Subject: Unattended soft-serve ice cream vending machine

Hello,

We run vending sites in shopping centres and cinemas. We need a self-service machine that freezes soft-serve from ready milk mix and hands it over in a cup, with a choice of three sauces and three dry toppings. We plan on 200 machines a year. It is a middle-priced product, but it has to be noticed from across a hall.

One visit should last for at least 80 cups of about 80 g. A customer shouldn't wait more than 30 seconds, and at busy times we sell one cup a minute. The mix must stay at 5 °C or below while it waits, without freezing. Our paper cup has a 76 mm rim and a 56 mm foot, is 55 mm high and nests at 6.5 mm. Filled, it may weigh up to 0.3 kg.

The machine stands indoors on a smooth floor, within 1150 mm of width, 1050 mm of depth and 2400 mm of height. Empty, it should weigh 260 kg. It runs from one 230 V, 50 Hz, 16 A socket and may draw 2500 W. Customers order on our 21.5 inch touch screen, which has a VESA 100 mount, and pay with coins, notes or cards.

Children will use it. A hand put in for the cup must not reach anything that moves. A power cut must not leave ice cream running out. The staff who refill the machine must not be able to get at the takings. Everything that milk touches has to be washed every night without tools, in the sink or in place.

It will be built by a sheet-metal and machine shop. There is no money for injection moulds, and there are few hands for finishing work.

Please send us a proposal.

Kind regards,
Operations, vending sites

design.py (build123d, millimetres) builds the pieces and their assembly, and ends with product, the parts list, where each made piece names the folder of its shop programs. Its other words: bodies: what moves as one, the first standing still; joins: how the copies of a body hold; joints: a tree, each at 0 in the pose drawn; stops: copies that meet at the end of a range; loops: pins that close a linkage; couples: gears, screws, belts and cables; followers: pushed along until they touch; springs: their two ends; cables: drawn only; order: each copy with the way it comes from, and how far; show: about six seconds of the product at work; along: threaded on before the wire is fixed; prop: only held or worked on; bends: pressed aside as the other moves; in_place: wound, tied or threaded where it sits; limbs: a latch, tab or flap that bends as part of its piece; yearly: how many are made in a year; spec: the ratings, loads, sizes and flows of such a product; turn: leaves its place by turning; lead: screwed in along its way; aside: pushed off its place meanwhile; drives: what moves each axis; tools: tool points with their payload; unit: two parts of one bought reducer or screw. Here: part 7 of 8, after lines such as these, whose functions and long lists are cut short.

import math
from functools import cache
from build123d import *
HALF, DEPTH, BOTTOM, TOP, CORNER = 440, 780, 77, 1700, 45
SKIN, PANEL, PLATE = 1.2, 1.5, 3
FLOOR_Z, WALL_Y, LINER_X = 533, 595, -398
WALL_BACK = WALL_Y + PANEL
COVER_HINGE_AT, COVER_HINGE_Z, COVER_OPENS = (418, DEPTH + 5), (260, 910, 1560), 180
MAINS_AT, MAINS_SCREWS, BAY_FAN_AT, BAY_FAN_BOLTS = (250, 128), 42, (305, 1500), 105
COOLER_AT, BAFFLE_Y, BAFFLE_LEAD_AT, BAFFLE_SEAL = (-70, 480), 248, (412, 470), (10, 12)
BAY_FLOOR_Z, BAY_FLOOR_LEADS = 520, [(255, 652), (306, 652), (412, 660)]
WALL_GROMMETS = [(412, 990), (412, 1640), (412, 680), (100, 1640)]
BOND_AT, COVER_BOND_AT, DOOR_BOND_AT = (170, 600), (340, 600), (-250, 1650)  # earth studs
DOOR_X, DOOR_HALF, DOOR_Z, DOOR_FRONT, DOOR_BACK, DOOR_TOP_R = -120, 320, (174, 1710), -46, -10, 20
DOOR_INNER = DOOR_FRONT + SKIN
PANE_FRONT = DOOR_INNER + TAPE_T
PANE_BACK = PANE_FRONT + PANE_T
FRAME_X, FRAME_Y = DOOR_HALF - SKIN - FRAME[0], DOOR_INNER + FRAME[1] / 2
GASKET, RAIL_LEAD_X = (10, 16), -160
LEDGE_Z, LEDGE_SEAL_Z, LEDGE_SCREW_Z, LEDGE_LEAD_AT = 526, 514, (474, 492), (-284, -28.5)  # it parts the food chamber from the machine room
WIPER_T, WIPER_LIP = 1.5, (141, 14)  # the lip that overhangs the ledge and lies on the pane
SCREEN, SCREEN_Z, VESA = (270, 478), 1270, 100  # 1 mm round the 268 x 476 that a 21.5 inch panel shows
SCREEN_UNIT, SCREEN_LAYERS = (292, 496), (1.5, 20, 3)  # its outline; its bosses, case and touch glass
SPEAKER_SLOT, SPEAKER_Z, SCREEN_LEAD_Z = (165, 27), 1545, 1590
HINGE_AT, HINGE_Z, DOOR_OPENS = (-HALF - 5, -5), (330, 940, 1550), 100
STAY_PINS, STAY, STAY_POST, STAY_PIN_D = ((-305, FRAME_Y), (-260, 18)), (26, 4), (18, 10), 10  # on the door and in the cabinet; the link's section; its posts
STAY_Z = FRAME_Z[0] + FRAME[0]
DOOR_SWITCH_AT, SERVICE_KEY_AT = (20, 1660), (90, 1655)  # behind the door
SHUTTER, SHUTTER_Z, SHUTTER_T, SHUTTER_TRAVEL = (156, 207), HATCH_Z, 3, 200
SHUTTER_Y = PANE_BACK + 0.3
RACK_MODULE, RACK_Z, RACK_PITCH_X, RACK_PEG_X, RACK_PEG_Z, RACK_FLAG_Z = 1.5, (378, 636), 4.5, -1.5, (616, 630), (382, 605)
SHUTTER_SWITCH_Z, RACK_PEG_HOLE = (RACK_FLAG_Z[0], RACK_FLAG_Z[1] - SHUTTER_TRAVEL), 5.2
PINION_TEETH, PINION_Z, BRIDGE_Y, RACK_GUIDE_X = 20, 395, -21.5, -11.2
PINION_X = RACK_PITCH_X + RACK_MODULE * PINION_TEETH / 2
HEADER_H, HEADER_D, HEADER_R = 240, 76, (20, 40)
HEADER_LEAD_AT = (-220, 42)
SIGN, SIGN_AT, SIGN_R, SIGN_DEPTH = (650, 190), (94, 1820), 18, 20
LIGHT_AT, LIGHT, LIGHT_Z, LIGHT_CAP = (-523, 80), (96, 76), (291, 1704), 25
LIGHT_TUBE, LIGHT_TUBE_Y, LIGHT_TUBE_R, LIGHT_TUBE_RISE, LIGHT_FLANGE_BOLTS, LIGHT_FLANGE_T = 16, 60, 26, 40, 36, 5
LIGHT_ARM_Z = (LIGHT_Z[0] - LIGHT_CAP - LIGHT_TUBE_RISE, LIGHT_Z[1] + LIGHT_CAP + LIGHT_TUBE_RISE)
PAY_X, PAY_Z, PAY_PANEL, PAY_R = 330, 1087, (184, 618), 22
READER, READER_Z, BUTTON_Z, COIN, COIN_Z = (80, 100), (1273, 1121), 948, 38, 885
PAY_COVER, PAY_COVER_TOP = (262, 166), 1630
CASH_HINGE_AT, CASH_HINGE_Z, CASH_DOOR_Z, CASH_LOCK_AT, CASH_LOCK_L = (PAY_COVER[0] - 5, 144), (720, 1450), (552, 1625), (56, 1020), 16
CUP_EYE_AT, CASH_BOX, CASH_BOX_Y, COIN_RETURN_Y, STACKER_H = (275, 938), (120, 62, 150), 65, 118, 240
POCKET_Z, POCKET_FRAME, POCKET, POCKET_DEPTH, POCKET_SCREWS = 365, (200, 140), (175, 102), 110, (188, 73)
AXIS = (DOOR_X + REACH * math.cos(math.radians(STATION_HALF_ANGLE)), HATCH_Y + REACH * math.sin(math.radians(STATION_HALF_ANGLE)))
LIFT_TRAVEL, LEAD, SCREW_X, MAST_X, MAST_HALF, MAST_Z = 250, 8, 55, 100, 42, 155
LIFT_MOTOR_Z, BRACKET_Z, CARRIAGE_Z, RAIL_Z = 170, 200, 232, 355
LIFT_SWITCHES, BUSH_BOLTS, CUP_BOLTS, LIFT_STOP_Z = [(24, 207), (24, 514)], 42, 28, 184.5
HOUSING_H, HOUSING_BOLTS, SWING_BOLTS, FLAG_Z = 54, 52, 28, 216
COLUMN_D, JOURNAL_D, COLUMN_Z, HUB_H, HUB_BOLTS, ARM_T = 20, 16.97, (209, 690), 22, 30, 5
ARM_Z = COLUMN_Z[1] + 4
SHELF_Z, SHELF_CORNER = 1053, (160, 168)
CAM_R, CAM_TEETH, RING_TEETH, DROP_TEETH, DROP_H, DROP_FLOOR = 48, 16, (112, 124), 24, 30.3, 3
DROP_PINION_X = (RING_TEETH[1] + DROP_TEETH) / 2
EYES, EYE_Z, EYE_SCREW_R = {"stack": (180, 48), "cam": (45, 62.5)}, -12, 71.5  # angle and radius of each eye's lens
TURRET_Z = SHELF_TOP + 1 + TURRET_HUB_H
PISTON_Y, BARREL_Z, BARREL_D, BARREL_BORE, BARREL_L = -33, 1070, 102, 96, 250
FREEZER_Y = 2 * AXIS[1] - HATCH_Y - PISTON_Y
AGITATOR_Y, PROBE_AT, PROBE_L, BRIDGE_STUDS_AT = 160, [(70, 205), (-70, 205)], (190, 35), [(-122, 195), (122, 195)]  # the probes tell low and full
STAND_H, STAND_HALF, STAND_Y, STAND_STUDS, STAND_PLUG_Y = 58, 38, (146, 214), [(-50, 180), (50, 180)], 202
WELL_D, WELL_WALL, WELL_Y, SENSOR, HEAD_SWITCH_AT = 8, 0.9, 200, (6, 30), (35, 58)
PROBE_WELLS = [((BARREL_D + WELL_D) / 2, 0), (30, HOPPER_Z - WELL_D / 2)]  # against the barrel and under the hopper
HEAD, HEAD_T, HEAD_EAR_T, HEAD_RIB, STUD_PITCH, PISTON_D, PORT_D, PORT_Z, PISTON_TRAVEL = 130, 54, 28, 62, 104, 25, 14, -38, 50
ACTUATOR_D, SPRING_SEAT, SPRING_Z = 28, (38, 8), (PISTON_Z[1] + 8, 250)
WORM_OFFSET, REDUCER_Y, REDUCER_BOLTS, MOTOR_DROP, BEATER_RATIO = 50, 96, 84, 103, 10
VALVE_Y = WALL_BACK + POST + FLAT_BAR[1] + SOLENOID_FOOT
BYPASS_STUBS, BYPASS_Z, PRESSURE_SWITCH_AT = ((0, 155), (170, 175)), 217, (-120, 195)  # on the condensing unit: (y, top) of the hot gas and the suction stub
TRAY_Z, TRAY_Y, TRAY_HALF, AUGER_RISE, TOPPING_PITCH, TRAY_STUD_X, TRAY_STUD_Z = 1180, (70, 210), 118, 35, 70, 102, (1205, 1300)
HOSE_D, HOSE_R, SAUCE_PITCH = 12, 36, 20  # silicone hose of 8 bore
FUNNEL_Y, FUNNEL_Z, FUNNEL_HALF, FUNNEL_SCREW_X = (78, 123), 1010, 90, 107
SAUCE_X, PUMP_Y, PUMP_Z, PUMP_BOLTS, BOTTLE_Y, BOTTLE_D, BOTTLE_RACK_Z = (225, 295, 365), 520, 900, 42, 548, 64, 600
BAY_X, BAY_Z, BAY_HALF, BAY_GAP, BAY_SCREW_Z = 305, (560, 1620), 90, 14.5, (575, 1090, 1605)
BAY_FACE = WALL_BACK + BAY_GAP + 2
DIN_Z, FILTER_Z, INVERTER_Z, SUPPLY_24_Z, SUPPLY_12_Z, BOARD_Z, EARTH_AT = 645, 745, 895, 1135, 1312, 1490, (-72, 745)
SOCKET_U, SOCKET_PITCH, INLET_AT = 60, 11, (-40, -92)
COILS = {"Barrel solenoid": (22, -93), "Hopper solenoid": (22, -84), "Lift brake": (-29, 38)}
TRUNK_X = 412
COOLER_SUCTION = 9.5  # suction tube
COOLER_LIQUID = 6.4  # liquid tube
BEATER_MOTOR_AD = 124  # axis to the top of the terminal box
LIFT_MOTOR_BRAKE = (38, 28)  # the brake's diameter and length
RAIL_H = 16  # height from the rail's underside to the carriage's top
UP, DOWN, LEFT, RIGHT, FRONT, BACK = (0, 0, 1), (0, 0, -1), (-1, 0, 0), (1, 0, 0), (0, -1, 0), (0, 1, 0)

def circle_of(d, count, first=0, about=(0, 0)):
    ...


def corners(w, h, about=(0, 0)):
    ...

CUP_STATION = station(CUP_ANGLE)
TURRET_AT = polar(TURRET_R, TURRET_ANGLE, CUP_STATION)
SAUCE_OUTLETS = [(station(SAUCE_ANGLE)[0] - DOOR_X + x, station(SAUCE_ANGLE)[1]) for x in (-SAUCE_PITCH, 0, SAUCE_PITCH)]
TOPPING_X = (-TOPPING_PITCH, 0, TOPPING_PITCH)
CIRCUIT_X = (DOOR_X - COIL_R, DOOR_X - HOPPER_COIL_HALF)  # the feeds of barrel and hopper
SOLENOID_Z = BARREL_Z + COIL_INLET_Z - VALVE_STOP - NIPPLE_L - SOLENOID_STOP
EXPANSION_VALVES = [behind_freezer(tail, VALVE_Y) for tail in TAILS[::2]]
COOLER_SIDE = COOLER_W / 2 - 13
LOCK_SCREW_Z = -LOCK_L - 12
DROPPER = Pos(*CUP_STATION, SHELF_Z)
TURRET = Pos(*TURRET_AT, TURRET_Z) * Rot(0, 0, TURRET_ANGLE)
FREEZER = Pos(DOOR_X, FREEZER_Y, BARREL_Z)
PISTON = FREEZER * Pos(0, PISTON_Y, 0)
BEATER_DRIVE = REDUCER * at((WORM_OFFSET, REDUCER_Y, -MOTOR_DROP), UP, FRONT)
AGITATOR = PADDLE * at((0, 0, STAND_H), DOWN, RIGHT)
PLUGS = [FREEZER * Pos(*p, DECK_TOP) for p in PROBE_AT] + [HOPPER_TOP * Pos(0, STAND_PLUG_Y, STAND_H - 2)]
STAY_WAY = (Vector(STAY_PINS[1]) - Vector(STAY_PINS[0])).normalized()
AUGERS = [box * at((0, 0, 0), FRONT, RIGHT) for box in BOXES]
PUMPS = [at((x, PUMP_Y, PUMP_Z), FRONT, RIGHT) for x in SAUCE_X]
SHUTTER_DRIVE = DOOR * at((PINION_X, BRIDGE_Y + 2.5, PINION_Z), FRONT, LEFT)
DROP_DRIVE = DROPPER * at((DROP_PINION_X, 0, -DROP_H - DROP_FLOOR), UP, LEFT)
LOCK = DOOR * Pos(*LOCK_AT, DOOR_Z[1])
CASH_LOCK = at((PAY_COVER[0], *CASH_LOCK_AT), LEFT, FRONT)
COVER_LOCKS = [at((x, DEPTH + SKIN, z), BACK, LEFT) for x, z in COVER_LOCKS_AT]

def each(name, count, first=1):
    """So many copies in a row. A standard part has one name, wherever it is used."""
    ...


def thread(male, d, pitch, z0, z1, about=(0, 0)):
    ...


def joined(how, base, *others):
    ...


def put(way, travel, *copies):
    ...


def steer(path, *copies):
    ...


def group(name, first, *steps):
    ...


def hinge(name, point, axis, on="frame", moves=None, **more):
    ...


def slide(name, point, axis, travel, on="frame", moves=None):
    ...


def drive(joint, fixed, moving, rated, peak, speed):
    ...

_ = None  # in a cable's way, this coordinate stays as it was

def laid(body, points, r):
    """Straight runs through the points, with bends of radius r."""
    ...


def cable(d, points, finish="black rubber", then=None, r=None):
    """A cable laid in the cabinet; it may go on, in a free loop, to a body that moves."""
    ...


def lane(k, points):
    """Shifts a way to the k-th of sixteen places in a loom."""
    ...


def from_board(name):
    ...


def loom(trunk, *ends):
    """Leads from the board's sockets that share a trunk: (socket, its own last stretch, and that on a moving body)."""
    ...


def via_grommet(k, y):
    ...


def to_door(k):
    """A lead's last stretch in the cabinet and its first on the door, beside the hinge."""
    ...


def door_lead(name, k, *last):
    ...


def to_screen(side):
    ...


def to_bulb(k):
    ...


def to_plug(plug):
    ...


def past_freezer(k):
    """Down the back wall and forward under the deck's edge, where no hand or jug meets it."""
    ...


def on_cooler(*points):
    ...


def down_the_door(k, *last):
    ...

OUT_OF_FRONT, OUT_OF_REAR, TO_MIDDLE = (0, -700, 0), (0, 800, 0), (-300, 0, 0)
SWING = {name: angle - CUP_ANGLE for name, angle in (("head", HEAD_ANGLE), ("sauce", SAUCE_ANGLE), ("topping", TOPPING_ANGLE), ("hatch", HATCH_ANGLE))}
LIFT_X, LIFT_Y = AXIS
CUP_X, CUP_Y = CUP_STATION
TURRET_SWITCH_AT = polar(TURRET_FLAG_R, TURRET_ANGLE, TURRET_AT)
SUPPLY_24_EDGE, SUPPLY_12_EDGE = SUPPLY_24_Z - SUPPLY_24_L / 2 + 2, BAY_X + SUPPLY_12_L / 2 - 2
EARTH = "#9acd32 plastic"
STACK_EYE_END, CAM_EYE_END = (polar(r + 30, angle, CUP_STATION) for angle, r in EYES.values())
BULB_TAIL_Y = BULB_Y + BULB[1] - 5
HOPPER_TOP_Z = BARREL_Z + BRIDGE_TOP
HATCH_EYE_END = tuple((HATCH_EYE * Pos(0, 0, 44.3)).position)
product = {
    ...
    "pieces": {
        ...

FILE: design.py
        "Supply 12 V": {"bought": "enclosed power supply 12 V 100 W, 8.5 A, 129 x 97 x 30", "material": "aluminium", "finish": "aluminium", "grams": 340, "threads": [{"male": False, "d": 3, "pitch": 0.5, "from": [-52.5, -38.5, 0.0], "to": [-52.5, -38.5, 2.0]}, {"male": False, "d": 3, "pitch": 0.5, "from": [-52.5, 38.5, 0.0], "to": [-52.5, 38.5, 2.0]}, {"male": False, "d": 3, "pitch": 0.5, "from": [52.5, -38.5, 0.0], "to": [52.5, -38.5, 2.0]}, {"male": False, "d": 3, "pitch": 0.5, "from": [52.5, 38.5, 0.0], "to": [52.5, 38.5, 2.0]}]},
        "Supply 12 V cover": {"bought": "enclosed power supply 12 V 100 W, 8.5 A, 129 x 97 x 30", "material": "pc", "finish": "clear", "grams": 2.0},
        "Supply 12 V screw": {"bought": "ISO7380 M3x4"},
        "Supply washer": {"bought": "ISO7089 M3"},
        "Board standoff": {"bought": "STANDOFF M3x10"},
        "Board post": {"bought": "self-adhesive nylon PCB rest post, 8 mm", "material": "PA6", "finish": "white plastic"},
        "Control board": {"folder": "control_board", "material": "FR4", "finish": "green plastic"},
        "Bay fan": {"bought": "axial fan 120 x 120 x 25, 24 V, 135 m3/h", "material": "pbt, glass-filled", "finish": "black plastic", "grams": 101.5},
        "Bay fan rotor": {"bought": "axial fan 120 x 120 x 25, 24 V, 135 m3/h", "material": "pbt, glass-filled, on a steel ring magnet", "finish": "dark grey plastic", "grams": 70.0},
        "Bay fan leads": {"bought": "axial fan 120 x 120 x 25, 24 V, 135 m3/h", "material": "copper wire in pvc", "finish": "red and black plastic", "grams": 0.18},
        "Mains inlet": {"bought": "mains inlet IEC 60320 C20, 250 V 16 A, with earth", "material": "PA6", "finish": "black plastic", "grams": 18},
        "Mains inlet screw": {"bought": "ISO7380 M3x10"},
        "Door face": {"folder": "door_face", "material": "steel DC01", "finish": "white paint"},
        "Lock rim": {"folder": "lock_rim", "material": "steel DC01", "finish": "white paint"},
        "Hinge rim": {"folder": "hinge_rim", "material": "steel DC01", "finish": "white paint"},
        "Door stile": {"folder": "door_stile", "material": "mild steel S235", "finish": "white paint"},
        "Door rail": {"folder": "door_rail", "material": "mild steel S235", "finish": "white paint"},
        "Rail grommet": {"bought": "rubber sleeve grommet for a 12 mm hole, 20 long", "material": "rubber", "finish": "black rubber"},
        "Rod lug": {"folder": "rod_lug", "material": "mild steel S235", "finish": "white paint"},
        "Door gasket": {"bought": "self-adhesive hollow EPDM sponge door gasket, 10 wide, 19 high when free, 4.1 m", "material": "rubber EPDM", "finish": "black rubber", "grams": 330},
        "Door ledge": {"folder": "door_ledge", "material": "steel DC01", "finish": "white paint"},
        "Retainer screw": {"bought": "TAPPING 4.2x9.5"},
        "Ledge wiper": {"folder": "ledge_wiper", "material": "silicone", "finish": "white rubber"},
        "Cross gasket": {"bought": "self-adhesive hollow EPDM sponge door gasket, 10 wide, 19 high when free, 0.6 m", "material": "rubber EPDM", "finish": "black rubber", "grams": 48},
        "Stay post": {"folder": "stay_post", "material": "mild steel S235", "finish": "white paint"},
        "Door stay": {"folder": "door_stay", "material": "stainless steel 304", "finish": "stainless steel"},
        "Stay screw": {"bought": "button head screw M5 x 12 with a captive 15 mm washer and a locking patch, A2", "material": "stainless steel 304", "finish": "stainless steel", "threads": [thread(True, 5, 0.8, 0, -11.2)]},
        "Glazing tape": {"bought": "double-sided acrylic foam glazing tape 1 mm, cut to shape", "material": "foam", "finish": "grey plastic", "grams": 140},
        "Pane retainer": {"folder": "pane_retainer", "material": "aluminium 6063-T6", "finish": "aluminium"},
        "Shutter bridge": {"folder": "shutter_bridge", "material": "mild steel S235", "finish": "white paint"},
        "Bridge washer": {"bought": "ISO7089 M4"},
        "Door edge light": {"bought": "LED neon strip 10 x 12, yellow, 12 V 25 W, 4.3 m", "material": "silicone", "finish": "#f8f23a plastic", "grams": 480},
        "Window": {"folder": "window", "material": "acrylic", "finish": "#c83c8c clear"},
        "Screen back": {"folder": "screen_back", "material": "steel DC01", "finish": "#f5ee32 paint"},
        "Screen band": {"folder": "screen_band", "material": "steel DC01", "finish": "#f5ee32 paint"},
        "Screen": {"bought": "21.5 inch open-frame touch screen with Android computer and modem, 12 V 36 W", "material": "steel", "finish": "black paint", "grams": 3600, "threads": [thread(False, 4, 0.7, 0, 10, p) for p in corners(VESA, VESA)]},
        "Screen glass": {"bought": "21.5 inch open-frame touch screen with Android computer and modem, 12 V 36 W", "material": "glass", "finish": "#86d8f2 plastic", "grams": 900},
        "Screen grommet": {"bought": "rubber grommet for a 22 mm hole", "material": "rubber", "finish": "black rubber"},
        "Bezel rim": {"folder": "bezel_rim", "material": "acrylic", "finish": "#f8f23a plastic"},
        "Bezel face": {"folder": "bezel_face", "material": "acrylic", "finish": "#ff9cf0 plastic"},
        "Speaker": {"bought": "bar loudspeaker in a box, 8 ohm 5 W", "material": "ABS", "finish": "#333333 plastic", "grams": 110},
        "Cone rim": {"folder": "cone_rim", "material": "acrylic", "finish": "#4fe8f0 plastic"},
        "Cone face": {"folder": "cone_face", "material": "acrylic", "finish": "#fbfbfb plastic"},
        "Long cone bar": {"folder": "long_cone_bar", "material": "acrylic", "finish": "#f062c0 plastic"},
        "Middle cone bar": {"folder": "middle_cone_bar", "material": "acrylic", "finish": "#5fe060 plastic"},
        "Short cone bar": {"folder": "short_cone_bar", "material": "acrylic", "finish": "#4fe8f0 plastic"},
        "Badge": {"folder": "badge", "material": "acrylic", "finish": "#58d4f2 plastic"},
        "Badge disc": {"folder": "badge_disc", "material": "acrylic", "finish": "#f8f23a plastic"},
        "Valance bar": {"folder": "valance_bar", "material": "acrylic", "finish": "#fbfbfb plastic"},
        "Valance": {"folder": "valance", "material": "acrylic", "finish": "#cc55a0 plastic"},
        "Hinge fixed leaf": {"bought": "weld-on steel hinge 76 x 40 x 5, 60 kg: outer leaf", "material": "steel", "finish": "white paint"},
        "Hinge door leaf": {"bought": "weld-on steel hinge 76 x 40 x 5, 60 kg: inner leaf", "material": "steel", "finish": "white paint"},
        "Cash fixed leaf": {"bought": "weld-on steel hinge 76 x 40 x 2.5, 20 kg: outer leaf, with a stop at 100 degrees", "material": "steel", "finish": "white paint"},
        "Cash door leaf": {"bought": "weld-on steel hinge 76 x 40 x 2.5, 20 kg: inner leaf", "material": "steel", "finish": "white paint"},
        "Hinge pin": {"bought": "hardened hinge pin 6 x 70, knurled at its top", "material": "steel", "finish": "zinc steel"},
        "Lock": {"bought": "rod lock 19 x 42, quarter turn, socket for an 8 mm square rod, 2 keys", "material": "zinc", "finish": "chrome", "threads": [thread(True, 19, 1, 0, -30)]},
        "Lock plug": {"bought": "rod lock 19 x 42, quarter turn, socket for an 8 mm square rod, 2 keys", "material": "zinc", "finish": "chrome", "threads": [{"male": False, "d": 4, "pitch": 0.7, "from": [0, 4, LOCK_SCREW_Z], "to": [0, 7.9, LOCK_SCREW_Z]}]},
        "Lock hook": {"folder": "lock_hook", "material": "stainless steel 304", "finish": "stainless steel"},
        "Lock rod": {"folder": "lock_rod", "material": "mild steel S235", "finish": "zinc steel"},
        "Shutter guide": {"folder": "shutter_guide", "material": "acrylic", "finish": "clear"},
        "Guide dowel": {"bought": "ISO2338 4x12", "material": "stainless steel 304"},
        "Shutter": {"folder": "shutter", "material": "PC", "finish": "#c83c8c clear"},
        "Hood": {"folder": "hood", "material": "acrylic", "finish": "clear"},
        "Hood roof": {"folder": "hood_roof", "material": "acrylic", "finish": "clear"},
        "Shutter rack": {"folder": "shutter_rack", "material": "PA12", "finish": "#d8509c plastic"},
        "Rack flag": {"bought": "TAPPING 2.9x6.5"},
        "Shutter gearbox": {"bought": "worm gear motor 24 V 60 rpm, 0.28 N m, 46 x 32, shaft 6 mm", "material": "zinc alloy", "finish": "zinc alloy", "grams": 95, "threads": [{"male": False, "d": 3, "pitch": 0.5, "from": [-25.0, -9.0, 0.0], "to": [-25.0, -9.0, -5.0]}, {"male": False, "d": 3, "pitch": 0.5, "from": [-25.0, 9.0, 0.0], "to": [-25.0, 9.0, -5.0]}, {"male": False, "d": 3, "pitch": 0.5, "from": [8.0, -9.0, 0.0], "to": [8.0, -9.0, -5.0]}, {"male": False, "d": 3, "pitch": 0.5, "from": [8.0, 9.0, 0.0], "to": [8.0, 9.0, -5.0]}]},
        "Shutter motor": {"bought": "worm gear motor 24 V 60 rpm, 0.28 N m, 46 x 32, shaft 6 mm", "material": "nickel steel", "finish": "nickel", "grams": 52},
        "Shutter motor tags": {"bought": "worm gear motor 24 V 60 rpm, 0.28 N m, 46 x 32, shaft 6 mm", "material": "brass", "finish": "brass", "grams": 0.22},
        "Shutter motor shaft": {"bought": "worm gear motor 24 V 60 rpm, 0.28 N m, 46 x 32, shaft 6 mm", "material": "steel", "finish": "steel", "grams": 8.6},
        "Shutter pinion": {"folder": "shutter_pinion", "material": "PA12", "finish": "white plastic"},
        "Rack guide": {"folder": "rack_guide", "material": "acetal (POM)", "finish": "white plastic"},
        "Shutter switch": {"bought": "inductive switch M8 x 1 x 30, sensing distance 4 mm, 24 V", "material": "brass", "finish": "nickel", "grams": 10, "threads": [thread(True, 8, 1, 0, 30)]},
        "Header face": {"folder": "header_face", "material": "steel DC01", "finish": "white paint"},
        "Header band": {"folder": "header_band", "material": "steel DC01", "finish": "white paint"},
        "Crest angle": {"folder": "crest_angle", "material": "steel DC01", "finish": "white paint"},
        "Header back": {"folder": "header_back", "material": "steel DC01", "finish": "white paint"},
        "Header nut": {"bought": "CLINCH M6"},
        "Header bolt": {"bought": "ISO4017 M6x12"},
        "Sign frame": {"folder": "sign_frame", "material": "acrylic", "finish": "#cc55a0 plastic"},
        "Sign panel": {"folder": "sign_panel", "material": "acrylic", "finish": "#7a3468 plastic"},
        "Outer sign ring": {"folder": "outer_sign_ring", "material": "acrylic", "finish": "#f062c0 plastic"},
        "Middle sign ring": {"folder": "middle_sign_ring", "material": "acrylic", "finish": "#f062c0 plastic"},
        "Inner sign ring": {"folder": "inner_sign_ring", "material": "acrylic", "finish": "#f062c0 plastic"},
        "Medallion": {"folder": "medallion", "material": "acrylic", "finish": "#fbfbfb plastic"},
        "Heart": {"folder": "heart", "material": "acrylic", "finish": "#f8f23a plastic"},
        "Header lamp": {"bought": "LED bar 600 mm, 12 V 9 W", "material": "aluminium", "finish": "white plastic", "grams": 70},
        "Neon bed": {"folder": "neon_bed", "material": "acrylic", "finish": "#2a2a30 plastic"},
        "Pink neon bar": {"folder": "neon_bar", "material": "acrylic", "finish": "#cc55a0 plastic"},
        "Blue neon bar": {"folder": "neon_bar", "material": "acrylic", "finish": "#4fe8f0 plastic"},
        "Sundae": {"folder": "sundae", "material": "acrylic", "finish": "#f062c0 plastic"},
        "Swirl": {"folder": "swirl", "material": "acrylic", "finish": "#fbfbfb plastic"},
        "Small cone": {"folder": "small_cone", "material": "acrylic", "finish": "#f8f23a plastic"},
        "Spoon": {"folder": "spoon", "material": "acrylic", "finish": "#f8f23a plastic"},
        "Small star": {"folder": "small_star", "material": "acrylic", "finish": "#f8f23a plastic"},
        "Cherry": {"folder": "cherry", "material": "acrylic", "finish": "#e83838 plastic"},
        "Cloud": {"folder": "cloud", "material": "acrylic", "finish": "#fbfbfb plastic"},
        "Wave": {"folder": "wave", "material": "acrylic", "finish": "#2c6a6a plastic"},
        "Upper script board": {"folder": "upper_script_board", "material": "acrylic", "finish": "#4fe8f0 plastic"},
        "Lower script board": {"folder": "lower_script_board", "material": "acrylic", "finish": "#f8f23a plastic"},
        "Star": {"folder": "star", "material": "acrylic", "finish": "#f8f23a plastic"},
        "Star face": {"folder": "star_face", "material": "acrylic", "finish": "#4fe8f0 plastic"},
        "Light box": {"folder": "light_box", "material": "acrylic", "finish": "#cc55a0 plastic"},
        "Light cap": {"folder": "light_cap", "material": "acrylic", "finish": "#fbfbfb plastic"},
        "Light tube": {"folder": "light_tube", "material": "mild steel S235", "finish": "white paint"},
        "Light flange": {"folder": "light_flange", "material": "mild steel S235", "finish": "white paint"},
        "Side lamp": {"bought": "LED bar 1380 mm, 12 V 18 W", "material": "aluminium", "finish": "white plastic", "grams": 160},
        "Light screw": {"bought": "ISO7380 M5x6"},
    },
    "bodies": {
        "frame": ["Base-1"],
        "beater": ["Reducer wheel-1", "Drive shaft-1", "Boot seal-1", "Beater core-1", "Beater hub-1", *each("Beater spider", 4), *each("Beater rod", 2), *each("Beater flight", 2), *each("Scraper", 2)],
        "beater rotor": ["Reducer worm-1", "Beater motor shaft-1"],
        "piston": ["Piston-1", *each("Piston seal", 2), "Valve actuator rod-1", "Piston screw-1", "Spring seat-1", "Spring seat screw-1"],
        "agitator": ["Agitator motor shaft-1", "Agitator shaft-1", "Agitator paddle-1", "Agitator coupling-1", "Set screw M4x6-1", "Paddle screw-1"],
        "carriage": ["Lift carriage-1", "Lead nut-1", "Carriage bracket-1", *each("Carriage screw", 4), *each("Cap screw M3x8", 4, 5), "Swing motor-1", *each("Screw M3x8", 4),
            "Swing housing-1", *each("Cap screw M3x8", 4, 9), *each("Swing bearing outer", 2), "Swing switch-1", "Sensor nut M8x1-3"],
        "lead screw": ["Lead screw-1"],
        "arm": ["Swing motor shaft-1", *each("Swing bearing inner", 2), "Column-1", "Column set screw-1", "Arm hub-1", "Hub pin-1", "Arm-1", *each("Arm screw", 4), "Cup-1"],
        "drop ring": ["Drop ring-1"],
        "cam 1": ["Drop cam-1"],
        "cam 2": ["Drop cam-2"],
        "cam 3": ["Drop cam-3"],
        "cam 4": ["Drop cam-4"],
        "drop pinion": ["Drop pinion-1", "Drop motor shaft-1"],
        "turret": ["Turret motor shaft-1", "Turret hub-1", "Set screw M4x5-1", "Turret base-1", "Turret top-1", *each("Cup tube", 3), *each("Turret screw", 3), *each("Turret flag", 3),
            *each("Cup stack", 2)],
        "auger 1": ["Auger motor shaft-1", "Auger hub-1", "Auger coil-1", "Set screw M4x6-2"],
        "auger 2": ["Auger motor shaft-2", "Auger hub-2", "Auger coil-2", "Set screw M4x6-3"],
        "auger 3": ["Auger motor shaft-3", "Auger hub-3", "Auger coil-3", "Set screw M4x6-4"],
        "pump 1": ["Sauce pump rotor-1"],
        "pump 2": ["Sauce pump rotor-2"],
        "pump 3": ["Sauce pump rotor-3"],
        "door": ["Bond stud-3", "Earth washer-4", "Bond tag-3", "Bond nut-3", "Door face-1", "Lock rim-1", "Hinge rim-1", "Shutter bridge-1", *each("Clinch stud M4", 4, 13),
            *each("Door stile", 2), *each("Door rail", 2), "Rail grommet-1", *each("Rod lug", 6), "Door gasket-1", "Glazing tape-1", *each("Pane retainer", 4), *each("Retainer screw", 12, 5),
            *each("Nut M4", 4, 20), "Door edge light-1", "Window-1", "Screen back-1", "Screen band-1", "Screen-1", "Screen glass-1", *each("Screw M4x10", 4, 18), "Screen grommet-1",
            "Bezel rim-1", "Bezel face-1", "Speaker-1", "Cone rim-1", "Cone face-1", "Long cone bar-1", "Middle cone bar-1", "Short cone bar-1", "Badge-1", "Badge disc-1",
            "Valance bar-1", "Valance-1", *each("Hinge door leaf", 3), "Lock-1", "Lock nut-4", *each("Shutter guide", 2), "Shutter gearbox-1",
            "Shutter motor-1", "Shutter motor tags-1", *each("Screw M3x6", 4, 13), "Rack guide-1", "Screw M4x12-5", *each("Shutter switch", 2),
            *each("Sensor nut M8x1", 2, 9), *each("Bridge washer", 4), *each("Guide dowel", 4), "Door ledge-1", *each("Retainer screw", 4), "Ledge wiper-1", "Cross gasket-1", "Stay post-1", "Stay screw-1"],
        "stay": ["Door stay-1"],
        "rear cover": ["Rear cover-1", *each("Cover hinge leaf", 3), *each("Cover lock", 2), *each("Lock nut", 2), "Bond stud-2", "Earth washer-3", "Bond tag-2", "Bond nut-2",
            "Bay fan-1", "Bay fan rotor-1", "Bay fan leads-1", *each("Screw M4x10", 4, 14), *each("Nut M4", 4, 16)],
        **{f"cover lock {k}": [f"Cover lock plug-{k}", f"Cover lock cam-{k}", f"Nut M4-{k}"] for k in (1, 2)},
        "lock": ["Lock plug-1", "Lock rod-1", *each("Lock hook", 3), "Set screw M4x5-2"],
        "cash door": ["Cash door-1", *each("Cash door leaf", 2), "Cash lock-1", "Lock nut-5"],
        "cash lock": ["Cash lock plug-1", "Cash lock cam-1", "Nut M4-15"],
        "shutter": ["Shutter-1", "Hood-1", "Hood roof-1", "Shutter rack-1", *each("Rack flag", 2)],
        "shutter pinion": ["Shutter motor shaft-1", "Shutter pinion-1"],
    },
    "joins": [
        *joined("weld", "Base-1", *each("Base beam", 2), "Baffle-1", "Right skin-1", "Left skin-1", "Front panel-1", "Rear frame-1"),
        *joined("weld", "Left skin-1", "Hinge post-1", "Rear post-1", "Cross beam-1", "Chamber floor-1", "Back wall-1", "Roof-1", "Front panel-1", "Rear frame-1"),
        *joined("weld", "Right skin-1", "Column post-1", "Rear post-2", "Cross beam-1", "Chamber floor-1", "Back wall-1", "Cup shelf-1", "Roof-1", "Front panel-1", "Rear frame-1"),
        *joined("weld", "Back wall-1", *each("Upright", 2), "Liner-1", "Cup shelf-1", "Pump bracket-1", "Bottle rack-1", "Leak shelf-1"),
        *joined("weld", "Upright-1", "Valve bracket-1", "Pipe bracket-3"),
        *joined("weld", "Upright-2", *each("Pipe bracket", 2)),
        *joined("weld", "Bay floor-1", "Cross beam-1", "Left skin-1", "Right skin-1"),
        *joined("snap", "Bay floor-1", *each("Baffle grommet", 4)[1:]),
        *joined("rests", "Leak shelf-1", "Leak tray-1"),
        *joined("press", "Back wall-1", *each("Bay standoff", 6), "Bond stud-1"),
        *joined("press", "Rear cover-1", "Bond stud-2"),
        *joined("press", "Pump bracket-1", *each("Clinch nut M4", 6)),
        *joined("weld", "Chamber floor-1", "Baffle-1"),
        *joined("glue", "Baffle-1", "Baffle seal-1"),
        *joined("snap", "Baffle-1", "Baffle grommet-1"),
        *joined("weld", "Front panel-1", *each("Strike post", 2), "Short strike post-1"),
        *joined("weld", "Payment cover-1", "Right skin-1", "Chamber floor-1", *each("Cash fixed leaf", 2)),
        *joined("weld", "Cash door-1", *each("Cash door leaf", 2)),
        *joined("weld", "Left skin-1", *each("Hinge fixed leaf", 3)),
        *joined("weld", "Rear frame-1", *each("Hinge fixed leaf", 3, 4)),
        *joined("weld", "Rear cover-1", *each("Cover hinge leaf", 3)),
        *[[pin, leaf, "press"] for pin, leaf in zip(each("Hinge pin", 8), each("Hinge fixed leaf", 6) + each("Cash fixed leaf", 2))],
        *joined("weld", "Floor rim-1", "Chamber floor-1", "Liner-1", "Strike post-1"),
        *joined("weld", "Stay beam-1", "Front panel-1", "Hinge post-1", "Stay post-2"),
        *joined("weld", "Sill stand-1", "Chamber floor-1", "Sill-1"),
        *joined("press", "Front panel-1", *each("Clinch stud M4", 12)),
        *joined("weld", "Cross beam-1", *each("Upright", 2), "Chamber floor-1"),
        *joined("weld", "Front panel-1", "Hinge post-1", "Column post-1", "Chamber floor-1", "Roof-1"),
        *joined("weld", "Rear frame-1", *each("Rear post", 2), "Roof-1"),
        *joined("press", "Chamber floor-1", *each("Floor nut", 4)),
        *joined("snap", "Back wall-1", *each("Wall grommet", 4)),
        *joined("snap", "Chamber floor-1", "Coin grommet-1"),
        *joined("snap", "Light flange-2", "Header grommet-1"),
        *joined("snap", "Header band-1", "Roof grommet-1"),
        *joined("snap", "Screen back-1", "Screen grommet-1"),
        *joined("rests", "Chamber floor-1", "Drip pan-1", *each("Sauce bottle", 3), "Cash box-1"),
        *joined("solder", "Condenser pipes-1", "Suction socket-2", "Liquid socket-2", "Liquid socket-1", "Bypass valve-1"),
        *joined("solder", "Bypass line-1", "Liquid socket-1", "Bypass valve-1"),
        *joined("solder", "Liquid line-1", "Liquid socket-2", "Liquid tee-1"),
        *joined("solder", "Liquid tee-1", "Liquid nipple-1", "Liquid branch-1"),
        *joined("solder", "Solenoid valve-1", *each("Liquid nipple", 2)),
        *joined("solder", "Solenoid valve-2", "Liquid branch-1", "Hopper feed-1"),
        *joined("solder", "Expansion valve-1", "Liquid nipple-2", "Evaporator-1"),
        *joined("solder", "Expansion valve-2", "Hopper feed-1", "Hopper coil-1"),
        *joined("solder", "Evaporator-1", "Suction socket-1", "Barrel-1"),
        *joined("solder", "Hopper coil-1", "Pressure regulator-1", "Hopper wall-1"),
        *joined("solder", "Barrel suction-1", "Suction socket-1", "Suction tee-1"),
        *joined("solder", "Hopper suction-1", "Pressure regulator-1", "Suction tee-1"),
        *joined("solder", "Suction line-1", "Suction tee-1", "Suction socket-2"),
        ["Valve bulb-1", "Evaporator-1", "snap"], ["Valve bulb-2", "Hopper coil-1", "snap"],
        *joined("glue", "Lagging-1", "Suction line-1", *each("Expansion valve", 2)),
        *joined("weld", "Barrel-1", "Barrel cap-1", "Freezer face-1", "Feed tube-1", "Probe well-1"),
        *joined("weld", "Barrel cap-1", "Drain tube-1"),
        *joined("press", "Barrel cap-1", "Shaft bush-1"),
        *joined("weld", "Freezer back-1", "Barrel cap-1", *each("Freezer shell", 2), "Hopper deck-1", *each("Probe well", 2), "Switch well-1"),
        *joined("weld", "Freezer face-1", *each("Freezer shell", 2), "Hopper deck-1", *each("Actuator lug", 2), *each("Freezer door stud", 4), *each("Tray stud", 4), "Switch well-1"),
        *joined("weld", "Hopper floor-1", "Feed tube-1", "Hopper wall-1", "Probe well-2"),
        *joined("weld", "Hopper deck-1", "Hopper wall-1", *each("Freezer shell", 2)),
        *joined("weld", "Freezer shell-1", "Freezer shell-2"),
        *joined("weld", "Hopper deck-1", *each("Hopper stud", 2)),
        *joined("glue", "Foam-1", *each("Freezer shell", 2)),  # it rises in place and sticks by itself
        # The sensors are pushed into their wells from the dry bay, the probes in heat paste; a probe well's inner end is welded shut
        ["Probe well-1", "Barrel probe-1", "rests"], ["Probe well-2", "Hopper probe-1", "rests"], ["Switch well-1", "Freezer door switch-1", "rests"],
        *joined("rests", "Feed tube-1", "Air tube-1"),  # its O-ring grips as well
        *joined("weld", "Hopper bridge-1", "Agitator gland-1", *each("Hopper stud", 2, 3)),
        *joined("press", "Agitator gland-1", "Agitator seal-1"),
        *joined("rests", "Hopper bridge-1", "Hopper lid-1"),
        *joined("weld", "Filler neck-1", "Hopper lid-1", "Filler tray-1"),
        *joined("weld", "Filler tray-1", "Filler saddle-1"),
        *[[half, "Filler saddle-1", "rests"] for half in each("Cowl half", 2)],
        *joined("rests", "Filler tray-1", "Filler cover-1"),
        *joined("weld", "Agitator shaft-1", "Agitator paddle-1"),
        *joined("weld", "Beater core-1", "Beater hub-1", *each("Beater spider", 3), *each("Beater flight", 2)),
        *joined("weld", "Beater hub-1", "Beater spider-4"),
        *[pair for spider in each("Beater spider", 4) for pair in joined("weld", spider, *each("Beater rod", 2))],
        # The scrapers need no join: their beads lie in the spiders' keyholes, between the flights and the barrel's cap.
        *joined("press", "Drive shaft-1", "Boot seal-1"),  # stretched over the shaft by hand
        *joined("weld", "Mast-1", "Lift plate-1", "Lift motor shelf-1"),
        *joined("rests", "Lift motor shelf-1", "Lift stop-1"),
        *joined("glue", "Swing housing-1", *each("Swing bearing outer", 2)),  # with retaining compound
        *joined("glue", "Column-1", *each("Swing bearing inner", 2)),  # a slip fit, with retaining compound
        *joined("press", "Column-1", "Hub pin-1"),
        *joined("press", "Arm hub-1", "Hub pin-1"),
        *joined("rests", "Arm-1", "Cup-1"),
        *joined("glue", "Drop motor shaft-1", "Drop pinion-1"),  # the flat carries the torque
        *joined("glue", "Turret base-1", *each("Cup tube", 3)),
        *joined("glue", "Turret top-1", *each("Cup tube", 3)),
        *joined("weld", "Topping tray-1", *each("Weld nut M4", 2), *each("Weld nut M4", 4, 3)),
        *[pair for k in (1, 2, 3) for pair in (
            joined("weld", f"Topping trough-{k}", f"Topping front-{k}", f"Topping back-{k}") + joined("weld", f"Topping spout-{k}", f"Topping front-{k}", f"Spout weir-{k}")
            + joined("rests", f"Topping trough-{k}", f"Topping lid-{k}") + joined("weld", f"Auger hub-{k}", f"Auger coil-{k}") + joined("weld", f"Topping back-{k}", f"Weld nut M4-{k + 6}"))],
        *[pair for side in each("Funnel side", 2) for pair in joined("weld", side, "Left funnel slope-1", "Right funnel slope-1")],
        *joined("weld", "Funnel side-2", "Sauce bracket-1"),
        *joined("weld", "Cowl half-1", "Cowl half-2"),
        *joined("glue", "Payment backing-1", "Front panel-1", "Payment plate-1", "Payment ring-1"),
        *joined("weld", "Pocket wall-1", "Pocket frame-1", "Pocket floor-1", "Pocket hood-1"),
        *joined("snap", "DIN rail-1", "Breaker-1", "Contactor-1", "Terminal block-1"),
        *joined("press", "Electrical plate-1", *each("Board standoff", 6), *each("Clinch nut M4", 9, 7)),
        *joined("glue", "Electrical plate-1", *each("Board post", 4)),
        *joined("weld", "Door face-1", "Lock rim-1", "Hinge rim-1"),
        *joined("weld", "Hinge rim-1", "Door stile-1", *each("Hinge door leaf", 3)),
        *joined("weld", "Door stile-2", "Lock rim-1", *each("Rod lug", 6)),
        *[pair for rail in each("Door rail", 2) for pair in joined("weld", rail, "Door face-1", *each("Door stile", 2))],
        *joined("snap", "Door rail-2", "Rail grommet-1"),

        *joined("glue", "Door gasket-1", *each("Door stile", 2), *each("Door rail", 2)),
        *joined("glue", "Door ledge-1", "Ledge wiper-1", "Cross gasket-1"),
        *joined("weld", "Door rail-1", "Stay post-1"),
        *joined("press", "Door face-1", *each("Clinch stud M4", 4, 13), "Bond stud-3"),
        *joined("glue", "Glazing tape-1", "Door face-1", "Window-1"),
        # Acrylic grows more than steel, so plaques sit on an elastic bond, whose thickness is not drawn
        *joined("glue", "Door face-1", "Badge-1", "Valance bar-1"),
        *joined("glue", "Door edge light-1", "Lock rim-1", "Hinge rim-1"),
        *joined("glue", "Window-1", "Cone rim-1", *each("Shutter guide", 2), *each("Guide dowel", 4)),
        *joined("weld", "Screen back-1", "Screen band-1"),
        *joined("glue", "Bezel rim-1", "Screen glass-1", "Bezel face-1", "Speaker-1"),  # the bezel comes off with the screen
        *joined("glue", "Cone face-1", "Cone rim-1", "Long cone bar-1", "Middle cone bar-1", "Short cone bar-1"),
        *joined("glue", "Badge-1", "Badge disc-1"),
        *joined("glue", "Valance bar-1", "Valance-1"),
        *joined("glue", "Shutter motor shaft-1", "Shutter pinion-1"),  # the flat carries the torque
        *joined("glue", "Shutter-1", "Shutter rack-1"),  # two pegs carry the load
        *joined("glue", "Hood-1", "Shutter-1", "Hood roof-1"),
        *joined("weld", "Header band-1", "Header face-1", "Crest angle-1"),
        *joined("press", "Header band-1", *each("Header nut", 4)),
        *joined("press", "Header back-1", *each("Clinch nut M4", 3, 16)),
        *joined("glue", "Header back-1", "Header lamp-1"),
        *joined("glue", "Header face-1", "Sign frame-1", *each("Neon bed", 3), "Sundae-1"),
        *[[bed, bar, "glue"] for bed, bar in zip(each("Neon bed", 3), ("Pink neon bar-1", "Blue neon bar-1", "Pink neon bar-2"))],
        *joined("glue", "Sign panel-1", "Sign frame-1", "Outer sign ring-1", "Middle sign ring-1", "Inner sign ring-1", *each("Medallion", 2)),
        *[[f"Heart-{k}", f"Medallion-{k}", "glue"] for k in (1, 2)],
        *joined("glue", "Sundae-1", "Swirl-1", "Small cone-1", "Spoon-1"),
        *joined("glue", "Swirl-1", "Small star-1", "Cherry-1"),
        *joined("glue", "Cloud-1", "Wave-1", "Upper script board-1"),
        *joined("glue", "Wave-1", "Lower script board-1", "Star-1"),
        *joined("glue", "Star-1", "Star face-1"),
        *joined("glue", "Light box-1", *each("Light cap", 2), "Side lamp-1"),
        *[[f"Light tube-{k}", f"Light {end}-{k}", how] for k in (1, 2) for end, how in (("flange", "weld"), ("cap", "glue"))],
    ],
    "joints": [
        slide("lift", (*AXIS, BRACKET_Z), UP, LIFT_TRAVEL, moves="carriage"),
        hinge("lead screw", (LIFT_X + SCREW_X, LIFT_Y, LIFT_MOTOR_Z), DOWN),
        hinge("swing", (*AXIS, ARM_Z), UP, "carriage", "arm", range=[0, SWING["hatch"]]),
        hinge("cup drop", DROP_DRIVE.position, UP, moves="drop pinion"),
        hinge("drop ring", DROPPER.position, UP),
        *[hinge(f"cam {k + 1}", (*p, SHELF_Z), UP) for k, p in enumerate(circle_of(2 * CAM_R, 4, 45, CUP_STATION))],
        hinge("turret", TURRET.position, UP),
        slide("draw valve", PISTON.position, UP, PISTON_TRAVEL, moves="piston"),
        hinge("beater", FREEZER.position, BACK),
        hinge("beater rotor", BEATER_DRIVE.position, UP),
        hinge("agitator", AGITATOR.position, UP),
        *[hinge(f"auger {k + 1}", place.position, BACK) for k, place in enumerate(AUGERS)],
        *[hinge(f"pump {k + 1}", place.position, BACK) for k, place in enumerate(PUMPS)],
        hinge("door", (*HINGE_AT, HINGE_Z[1]), DOWN, range=[0, DOOR_OPENS], after={"lock": 90}, holds_by="hand"),
        hinge("lock", LOCK.position, UP, "door", range=[0, 90], holds_by=["Lock-1", "Lock plug-1"]),
        hinge("stay", (*STAY_PINS[0], STAY_Z + STAY_POST[1]), UP, "door"),
        hinge("rear cover", (*COVER_HINGE_AT, COVER_HINGE_Z[1]), DOWN, range=[0, COVER_OPENS], after={"cover lock 1": 90, "cover lock 2": 90}, holds_by="hand"),
        *[hinge(f"cover lock {k}", lock.position, BACK, "rear cover", range=[0, 90], holds_by=[f"Cover lock-{k}", f"Cover lock plug-{k}"]) for k, lock in enumerate(COVER_LOCKS, 1)],
        hinge("cash door", (*CASH_HINGE_AT, CASH_HINGE_Z[0]), DOWN, range=[0, DOOR_OPENS], after={"cash lock": 90}, holds_by="hand"),
        hinge("cash lock", CASH_LOCK.position, LEFT, "cash door", range=[0, 90], holds_by=["Cash lock-1", "Cash lock plug-1"]),
        slide("shutter", (DOOR_X, SHUTTER_Y, SHUTTER_Z), DOWN, SHUTTER_TRAVEL, "door"),
        hinge("shutter pinion", SHUTTER_DRIVE.position, FRONT, "door"),
    ],
    "stops": [
        {"joint": "door", "at": DOOR_OPENS, "between": ["Door stay-1", "Stay post-2"]},
        {"joint": "cash door", "at": DOOR_OPENS, "between": ["Cash door leaf-1", "Cash fixed leaf-1"]},
        {"joint": "rear cover", "at": COVER_OPENS, "between": ["Cover hinge leaf-2", "Hinge fixed leaf-5"]},
    ],
    "loops": [{"between": ["stay", "frame"], "at": [*STAY_PINS[1], STAY_Z + STAY_POST[1]], "axis": UP, "type": "slot", "along": tuple(STAY_WAY)}],
    "springs": [{"copy": "Valve spring-1", "from": ["frame", tuple((PISTON * Pos(0, 0, SPRING_Z[1])).position)], "to": ["piston", tuple((PISTON * Pos(0, 0, SPRING_Z[0])).position)]}],
    "bends": [["Door gasket-1", "Front panel-1"], ["Cross gasket-1", "Front panel-1"]],
    "limbs": [{"name": "wiper lip", "of": "Ledge wiper-1", "at": [0, PANE_BACK + WIPER_LIP[1], LEDGE_Z], "axis": RIGHT, "range": [0, 60],
               "box": [[-WIPER_LIP[0] / 2 - 0.2, PANE_FRONT, LEDGE_Z - 1], [WIPER_LIP[0] / 2 + 0.2, PANE_BACK + WIPER_LIP[1], LEDGE_Z + 2 * WIPER_T]]}],
    "followers": [{"joint": "wiper lip", "between": ["wiper lip", "Shutter-1"], "toward": -1}],
    "couples": [
        {"follows": "lead screw", "drive": "lift", "ratio": 360 / LEAD, "between": ["Lead screw-1", "Lead nut-1"], "unit": True},
        {"follows": "beater rotor", "drive": "beater", "ratio": BEATER_RATIO, "between": ["Reducer worm-1", "Reducer wheel-1"], "unit": True},
        {"follows": "drop ring", "drive": "cup drop", "ratio": -DROP_TEETH / RING_TEETH[1], "between": ["Drop ring-1", "Drop pinion-1"]},
        *[{"follows": f"cam {k}", "drive": "drop ring", "ratio": RING_TEETH[0] / CAM_TEETH, "between": [f"Drop cam-{k}", "Drop ring-1"]} for k in (1, 2, 3, 4)],
        {"follows": "shutter pinion", "drive": "shutter", "ratio": 360 / (math.pi * RACK_MODULE * PINION_TEETH), "between": ["Shutter pinion-1", "Shutter rack-1"]},
    ],
    "drives": [
        {**drive("lift", "Lift motor-1", "Lead screw-1", 70, 130, 100), "brake": True},
        drive("swing", "Swing motor-1", "Swing motor shaft-1", 3, 4, 90),
        drive("cup drop", "Drop gearbox-1", "Drop motor shaft-1", 0.5, 1, 180),
        drive("turret", "Turret gearbox-1", "Turret motor shaft-1", 1, 2, 60),
        drive("draw valve", "Valve actuator-1", "Valve actuator rod-1", 300, 400, 15),
        drive("beater", "Beater motor-1", "Beater motor shaft-1", 40, 64, 840),  # the inverter limits the peak
        drive("agitator", "Agitator motor-1", "Agitator motor shaft-1", 0.5, 1, 360),
        *[drive(f"auger {k}", f"Auger motor-{k}", f"Auger motor shaft-{k}", 0.5, 1, 360) for k in (1, 2, 3)],
        *[drive(f"pump {k}", f"Sauce pump-{k}", f"Sauce pump rotor-{k}", 0.2, 0.4, 600) for k in (1, 2, 3)],
        drive("shutter", "Shutter gearbox-1", "Shutter motor shaft-1", 18, 28, 80),
    ],
    "tools": [{"on": "Arm-1", "at": [*CUP_STATION, ARM_Z + ARM_T], "payload_kg": 0.3}],
    # Rails: 230 V 16 A from the inlet, through breaker and filter, to the contactor (compressor, 4.4 A), the inverter (beater motor, 3.3 A) and both supplies.
    # 24 V 8.8 A feeds the control board through its 6.3 A fuse; the door switch drops the board's relay and with it every 24 V drive,
    # and the lift's brake closes; fan, contactor and solenoids stay on. Without power, the spring shuts the draw valve, and a suppressor on the board takes what the actuator generates.
    # With the door open, the service key feeds the valve's bridge alone, and opens the valve for as long as it is held: to drain, rinse and prime.
    # The board makes its own 5 V 1 A.
    # 12 V 8.5 A feeds the screen (3 A) and the three lamps (4.4 A). No emergency stop is fitted. The 230/400 V beater motor is wired in delta.
    # Earth goes from the terminal block to the electrical plate and to the cabinet, and from there to rear cover and door, each on a stud of its own.
    # Lift and swing steppers (1.7 A): a driver module each. Valve (1.2 A), shutter and augers (0.4 A): a bridge each, with a current limit; an auger starts with a quarter turn back.
    # Drop, turret, agitator and pump motors (0.4 A each), contactor coil, fan, both solenoids (0.33 A) and the brake (0.17 A): a low-side switch each.
    # Each probe works its own solenoid, and the compressor runs while either is open; the bypass valve takes up what the hopper alone doesn't need.
    # The contactor's coil is fed through the pressure switch, which opens under 0.5 and over 27 bar. The full probe sounds the speaker while the hopper is filled.
    # The level and full probes are bare rods that the board pulses with 5 V; the mix leads back through hopper, bridge and fitting to the lead's second core.
    # The inverter's run input gets 24 V, and the payment units share an MDB bus.
    # Each switch, eye and probe has an input, and each lead below bears the name of its socket. The freezer door's switch stops the inverter.
    "cables": [
        cable(9, [(MAINS_AT[0], DEPTH - 22, MAINS_AT[1]), (_, 700, _), (*BAY_FLOOR_LEADS[0], 200), (_, _, DIN_Z - 24)]),
        cable(5, [(272, 640, DIN_Z - 24), (_, _, 570), (349, _, _), (_, _, DIN_Z - 42.5)], "grey plastic"),
        cable(3.5, [(250, 640, DIN_Z + 24), (_, _, 710), (BAY_X + EARTH_AT[0], BAY_FACE + 2, EARTH_AT[1] - 20), (_, _, EARTH_AT[1] - 4.5)], EARTH),
        cable(3.5, [(246, 640, DIN_Z - 24), (_, _, 560), (BOND_AT[0], _, _), (_, WALL_BACK + 2, _), (_, _, BOND_AT[1] - 4.5)], EARTH),
        cable(3.5, [(BOND_AT[0] - 4.5, WALL_BACK + 2, BOND_AT[1]), (142, _, _), (150, 690, 545), (_, 745, _), (370, _, _), (_, _, 720)], EARTH,
              ("rear cover", [(385, DEPTH - 10, 660), (_, _, 630), (372, DEPTH - 2, COVER_BOND_AT[1]), (COVER_BOND_AT[0] + 4.5, _, _)])),
        cable(3.5, [(BOND_AT[0], WALL_BACK + 2, BOND_AT[1] + 4.5), (_, _, 630), (185, 625, 660), (_, _, 1600), (WALL_GROMMETS[3][0], _, WALL_GROMMETS[3][1] + 10.5), (_, 560, _), *to_door(6)[0]], EARTH,
              ("door", to_door(6)[1] + [(-300, _, _), (_, -34, DOOR_BOND_AT[1]), (-330, DOOR_INNER + 2, _), (DOOR_X + DOOR_BOND_AT[0] + 4.5, _, _)])),
        cable(5, [(349, 635, DIN_Z + 42.5), (_, _, FILTER_Z - 26)], "grey plastic"),
        cable(5, [(287, 635, FILTER_Z), (262, _, _), (_, 672, _), (306, _, _), (_, _, DIN_Z + 22.5)], "grey plastic"),
        cable(5, [(300, 630, FILTER_Z + 26), (_, _, 795), (_, 660, _), (_, _, INVERTER_Z - 75)], "grey plastic", r=15),
        cable(5, [(363, 635, FILTER_Z + 10), (385, _, _), (_, _, 1000), (350, _, _), (_, _, SUPPLY_24_EDGE)], "grey plastic"),
        cable(5, [(363, 635, FILTER_Z - 10), (395, _, _), (_, _, 1298), (SUPPLY_12_EDGE, _, _)], "grey plastic"),
        cable(8, [(*BAY_FLOOR_LEADS[1], DIN_Z - 38.5), (_, _, 450), (_, 680, 380), (_, _, 254), (COOLER_AT[0], _, _), (_, 628, _)]),
        cable(8, [(325, 700, INVERTER_Z - 75), (_, _, 780), (200, _, _), (_, _, 864), (DOOR_X + WORM_OFFSET + BEATER_MOTOR_AD, _, _)], "grey plastic"),
        cable(5, [(283, 635, SUPPLY_24_EDGE), (_, _, 1005), (230, _, _), (_, _, 1372), (BAY_X - INLET_AT[0], _, _), (_, 628, BOARD_Z + INLET_AT[1] - 4)], "red plastic"),
        *loom([(_, 735, _)], ("Fan", [(_, _, 1260), (378, _, _), (_, _, 1290)], ("rear cover", [(385, DEPTH - 10, 1360), (_, _, 1395), (BAY_FAN_AT[0], DEPTH - 3, _), (_, _, BAY_FAN_AT[1] - 72)])),
              ("Contactor", [(TRUNK_X, _, _), (_, _, DIN_Z + 60), (318, 690, _), (_, _, DIN_Z + 22.5)]), ("Inverter", [(235, _, _), (_, _, 1020), (BAY_X, 700, _), (_, _, INVERTER_Z + 75)])),
        *[cable(2.5, [from_board(name), (_, 650 + 3 * k, _), (205, _, _), (_, _, 1240 + 3 * k), (DOOR_X + way, _, _), (_, 625, _), *last, (DOOR_X + x, _, BARREL_Z + z), (_, FREEZER_Y + y + SENSOR[1], _)])
          for k, (name, (x, z), y, way, last) in enumerate((
              ("Barrel probe", PROBE_WELLS[0], WELL_Y, PROBE_WELLS[0][0], []), ("Freezer door", HEAD_SWITCH_AT, PLATE, HEAD_SWITCH_AT[0], [(_, 616, 1200)]), ("Hopper probe", PROBE_WELLS[1], WELL_Y, 24, [])))],
        *[cable(4, [from_board(name), (_, 696 + 8 * k, _), (x + way * 30, _, _), (_, _, SOLENOID_Z), (x + way * 15, _, _)])
          for k, (name, x, way) in enumerate(zip(COILS, CIRCUIT_X, (-1, 1)))],
        cable(1.5, [(*EXPANSION_VALVES[0][:1], VALVE_Y + 29, EXPANSION_VALVES[0][2]), (_, 720, _), (-212, _, _), (_, _, 1100), (-205, BULB_TAIL_Y, 1140), (_, _, 1185), *to_bulb(0)], "copper", r=8),  # capillaries
        cable(1.5, [(*EXPANSION_VALVES[1][:1], VALVE_Y + 29, EXPANSION_VALVES[1][2]), (_, 720, _), (_, _, 1370), (-60, BULB_TAIL_Y, _), *to_bulb(1)], "copper", r=8),
        *[cable(2.5, on_cooler((PRESSURE_SWITCH_AT[0] + s * 22, PRESSURE_SWITCH_AT[1] + 21, 56), (_, _, 35), *way, (_, y, _), (_, _, z), (s * (COOLER_SIDE - d / 2), _, _)), "copper", r=10)
          for s, way, y, z, d in ((-1, [(-172, _, _)], -30, 136, COOLER_LIQUID), (1, [(-70, _, _), (_, 155, _), (172, _, _)], 120, 140, COOLER_SUCTION))],  # the pressure switch's capillaries
        cable(4, [from_board("Pressure"), *lane(6, [(_, BAY_FLOOR_LEADS[2][1], _), (TRUNK_X, _, _), (_, _, 300)]), (_, 728, _), *on_cooler((PRESSURE_SWITCH_AT[0], _, _), (_, _, 100), (_, PRESSURE_SWITCH_AT[1] + 32, _))]),
        *loom([(_, BAY_FLOOR_LEADS[2][1], _), (TRUNK_X, _, _), (_, _, BAFFLE_LEAD_AT[1]), (_, 215, _), (225, _, _)],
              ("Lift motor", [(_, _, LIFT_MOTOR_Z - 42.6), (_, 95, _), (LIFT_X + SCREW_X, _, _), (_, LIFT_Y - 21.2, _)]),
              ("Lift brake", [(_, _, LIFT_MOTOR_Z - 62), (_, LIFT_Y, _), (LIFT_X + SCREW_X + LIFT_MOTOR_BRAKE[0] / 2, _, _)]),
              *[(name, [(_, _, z), (205, LIFT_Y + y, _), (LIFT_X + MAST_X - RAIL_H + 31.5, _, _)]) for name, (y, z) in zip(("Lift low", "Lift high"), LIFT_SWITCHES)],
              ("Swing motor", [(_, 60, _), (LIFT_X, _, _), (_, _, 380)], ("carriage", [(LIFT_X, LIFT_Y - 45, 125), (_, LIFT_Y - 21.2, _)])),
              ("Swing home", [(_, 50, _), (LIFT_X - 70, _, _), (_, _, 380)], ("carriage", [(LIFT_X - 70, LIFT_Y - 30, FLAG_Z), (_, LIFT_Y, _), (LIFT_X - 43.8, _, _)]))),
        *loom([*via_grommet(0, 680), (_, 540, _)],
              ("Drop motor", [(420, 480, 1007), (_, CUP_Y, _), (CUP_X + DROP_PINION_X + 70, _, _)]),
              ("Turret motor", [(TURRET_AT[0], _, _), (_, 470, SHELF_Z - 12.5), (_, TURRET_AT[1] + 70, _)]),
              ("Turret home", [(TURRET_SWITCH_AT[0], _, _), (_, TURRET_SWITCH_AT[1], _), (_, _, TURRET_Z - 35)]),
              ("Stack eye", [(STACK_EYE_END[0] - 2, _, _), (_, STACK_EYE_END[1], _), (_, _, SHELF_Z + EYE_Z)]),
              ("Cam eye", [(_, CAM_EYE_END[1] + 30, _), (CAM_EYE_END[0] + 30, _, _), (_, _, SHELF_Z + EYE_Z), (*CAM_EYE_END, _)])),
        *loom([*via_grommet(2, 700), (_, 568, _), (_, _, 840)], *[(f"Pump {k + 1}", [(x, _, _), (_, _, PUMP_Z - 16)]) for k, x in enumerate(SAUCE_X)]),
        cable(4, [from_board("Hatch eye"), *lane(10, [*via_grommet(2, 700), (_, 568, _)]), (_, _, FLOOR_Z + 2.5), (_, 240, _), (215, _, _), (_, 50, _), (DOOR_X + 55, _, _), (_, _, 610), (26, _, 660),
                  (_, *HATCH_EYE_END[1:]), HATCH_EYE_END], "#d8509c plastic"),
        *loom([*via_grommet(1, 660), (_, 70, _)],
              ("Payment", [(_, _, READER_Z[0] + 20), (PAY_X + 42, _, _)]),
              ("Cup eye", [(_, _, 1060), (_, 120, 1000), (CUP_EYE_AT[0], _, _), (_, _, CUP_EYE_AT[1]), (_, PAY_COVER[1] - 20, _)]),
              ("Door", [(380, _, DOOR_SWITCH_AT[1] + 10), (DOOR_SWITCH_AT[0], _, DOOR_SWITCH_AT[1]), (_, DOOR_INNER + 62, _)]),
              ("Service key", [(380, _, SERVICE_KEY_AT[1]), (SERVICE_KEY_AT[0], _, _), (_, 32, _)])),
        cable(4, [(PAY_X + 42, 30, READER_Z[0] - 20), (392, _, _), (_, _, READER_Z[1] + 20), (PAY_X + 42, _, _)]),
        cable(4, [(PAY_X + 42, 30, READER_Z[1] - 20), (392, _, _), (_, _, COIN_Z), (PAY_X + 30, _, _)]),
        cable(3, [(PAY_X, 29, BUTTON_Z), (_, 55, _), (_, _, COIN_Z + 31)]),  # the return button works the coin acceptor
        *loom([*via_grommet(3, 700), (_, 560, _)],
              *[(name, to_plug(plug)) for name, plug in zip(("Level", "Full", "Agitator"), PLUGS)],
              *[(name, [*past_freezer(k), (_, FREEZER_Y + PISTON_Y, _), (DOOR_X + SPRING_SEAT[0] / 2, _, _)]) for k, name in enumerate(("Valve", "Valve shut"))],
              *[(f"Auger {k + 1}", [*past_freezer(k + 2), (_, 300, _), (-20 - 6 * k, _, _), (_, 240, _), (DOOR_X + x + 11, _, _), (_, _, 1270), (_, TRAY_Y[1] + 58, 1240), (_, _, TRAY_Z + AUGER_RISE - 5.5)])
                for k, x in enumerate(TOPPING_X)],
              door_lead("Screen", 0, (DOOR_X - 4, _, SCREEN_LEAD_Z), *to_screen(-1)),
              door_lead("Shutter", 1, *down_the_door(0, (-300, -12, _), (5, _, _), (_, -9, PINION_Z), (DOOR_X + PINION_X + 70, _, _))),
              *[door_lead(name, 2 + k, *down_the_door(1 + k, (-300, -12, _), (-200, _, _), (_, 30, z), (DOOR_X + RACK_PEG_X, _, _), (_, BRIDGE_Y + 30, _)))
                for k, (name, z) in enumerate(zip(("Shutter shut", "Shutter open"), SHUTTER_SWITCH_Z))]),
        *[cable(4, [(SUPPLY_12_EDGE, 635, 1324 + 9.5 * k), *lane(12 + k, [(TRUNK_X, _, _), (_, 700, _), *via_grommet(3, 700)[2:], (_, 560, _)]), *last], "red plastic", *more) for k, (last, *more) in enumerate((
            (to_door(4)[0], ("door", to_door(4)[1] + [(DOOR_X + 4, _, _), (_, _, SCREEN_LEAD_Z), *to_screen(1)])),
            (to_door(5)[0], ("door", to_door(5)[1] + [(DOOR_X + RAIL_LEAD_X, _, _), (_, FRAME_Y, 1655), (_, _, DOOR_Z[1] - SKIN - 5), (_, -14, _)])),
            ([(_, HEADER_LEAD_AT[1], _), (HEADER_LEAD_AT[0] + 3, _, _), (_, _, 1790), (-240, HEADER_D - 5, SIGN_AT[1]), (SIGN_AT[0] - 300, _, _)],),
            ([(_, HEADER_LEAD_AT[1], _), (HEADER_LEAD_AT[0] - 3, _, _), (_, _, LIGHT_ARM_Z[1]), (-380, LIGHT_TUBE_Y, _), (LIGHT_AT[0], _, _), (_, _, 1660), (_, 110, 1640)], None, LIGHT_TUBE_R)))],
        {"d": 2.5, "finish": "black rubber", "through": laid("door", [(DOOR_X + 115, -62, SCREEN_Z + SCREEN_UNIT[1] / 2), (_, _, SPEAKER_Z), (DOOR_X + 88, _, _)], 9)},  # screen to speaker
        cable(2.5, [tuple((PLUGS[2] * Pos(0, 0, -12)).position), (_, _, HOPPER_TOP_Z + 30), (_, FREEZER_Y + STAND_Y[1] + 10, _), (DOOR_X + 11, _, HOPPER_TOP_Z + 135), (_, FREEZER_Y + AGITATOR_Y + 7, _),
                    (_, _, HOPPER_TOP_Z + STAND_H + 60)], r=8),  # from its plug to the agitator's motor
        *[cable(HOSE_D, [(x, BOTTLE_Y, FLOOR_Z + 12), (_, _, 770), (x - 11, PUMP_Y - 12, 840), (_, _, PUMP_Z - 40)], "clear", r=HOSE_R) for x in SAUCE_X],  # sauce hoses
        *[cable(HOSE_D, [(x + 11, PUMP_Y - 12, PUMP_Z - 40), (_, _, 815 - 14 * k), (_, 434, _), (110 - 14 * k, _, _), (_, _, 1090 + 14 * k), (_, 305, _), (-20, _, _), (_, v, _), (DOOR_X + u, _, _), (_, _, FUNNEL_Z + 33.5)],
                "clear", r=HOSE_R) for k, (x, (u, v)) in enumerate(zip(SAUCE_X, SAUCE_OUTLETS[::-1]))],
        cable(32, [(PAY_X, 87, COIN_Z - 31), (_, _, 820), (_, COIN_RETURN_Y, 720), (_, _, 510), (_, 92, 415), (_, _, POCKET_Z + 30)], "grey plastic"),  # a hose drops returned coins into the pocket
        cable(32, [(PAY_X, CASH_BOX_Y - 12, COIN_Z - 31), (_, _, FLOOR_Z + CASH_BOX[2] + 24)], "grey plastic"),  # and another the takings into their box
    ],
    # A wet rag keeps the torch's heat from the foam and the valves when the lines are joined.
    # The cabinet is coated once its roof is on, and wiring, evacuating and charging come between these steps
    "order": [
        {"put": ["Base-1"]},
        put(UP, 60, *each("Base beam", 2)),
        put(UP, 60, "Baffle-1"),
        put(RIGHT, 120, "Right skin-1"),
        put(LEFT, 120, "Left skin-1"),
        put(BACK, 300, "Cross beam-1"),
        group("floor", ["Chamber floor-1"], put(DOWN, 10, *each("Floor nut", 4))),
        put(FRONT, 700, "@floor"),
        put(FRONT, 100, "Hinge post-1", "Column post-1"),
        put(LEFT, 20, *each("Hinge fixed leaf", 3)),
        group("wall", ["Back wall-1"], put(FRONT, 25, *each("Bay standoff", 6), "Bond stud-1")),
        put(BACK, 250, "@wall"),
        put(BACK, 250, *each("Upright", 2)),
        put(BACK, 200, "Bay floor-1", "Valve bracket-1", *each("Pipe bracket", 3)),
        put(BACK, 100, *each("Rear post", 2)),
        put(UP, 1200, "Liner-1"),
        group("pump bracket", ["Pump bracket-1"], put(BACK, 10, *each("Clinch nut M4", 6))),
        *[steer([(-120, 0, 0), OUT_OF_FRONT], copy) for copy in ("Bottle rack-1", "@pump bracket", "Cup shelf-1", "Leak shelf-1")],
        group("payment cover", ["Payment cover-1"], put(LEFT, 20, *each("Cash fixed leaf", 2))),
        put(UP, 1200, "@payment cover"),
        put(FRONT, 100, "Floor rim-1"),
        put(FRONT, 100, *each("Strike post", 2), "Short strike post-1", "Stay beam-1"),
        put(UP, 20, "Stay post-2"),
        group("front", ["Front panel-1"], put(FRONT, 20, *each("Clinch stud M4", 12))),
        put(FRONT, 60, "@front"),
        put(BACK, 60, "Rear frame-1"),
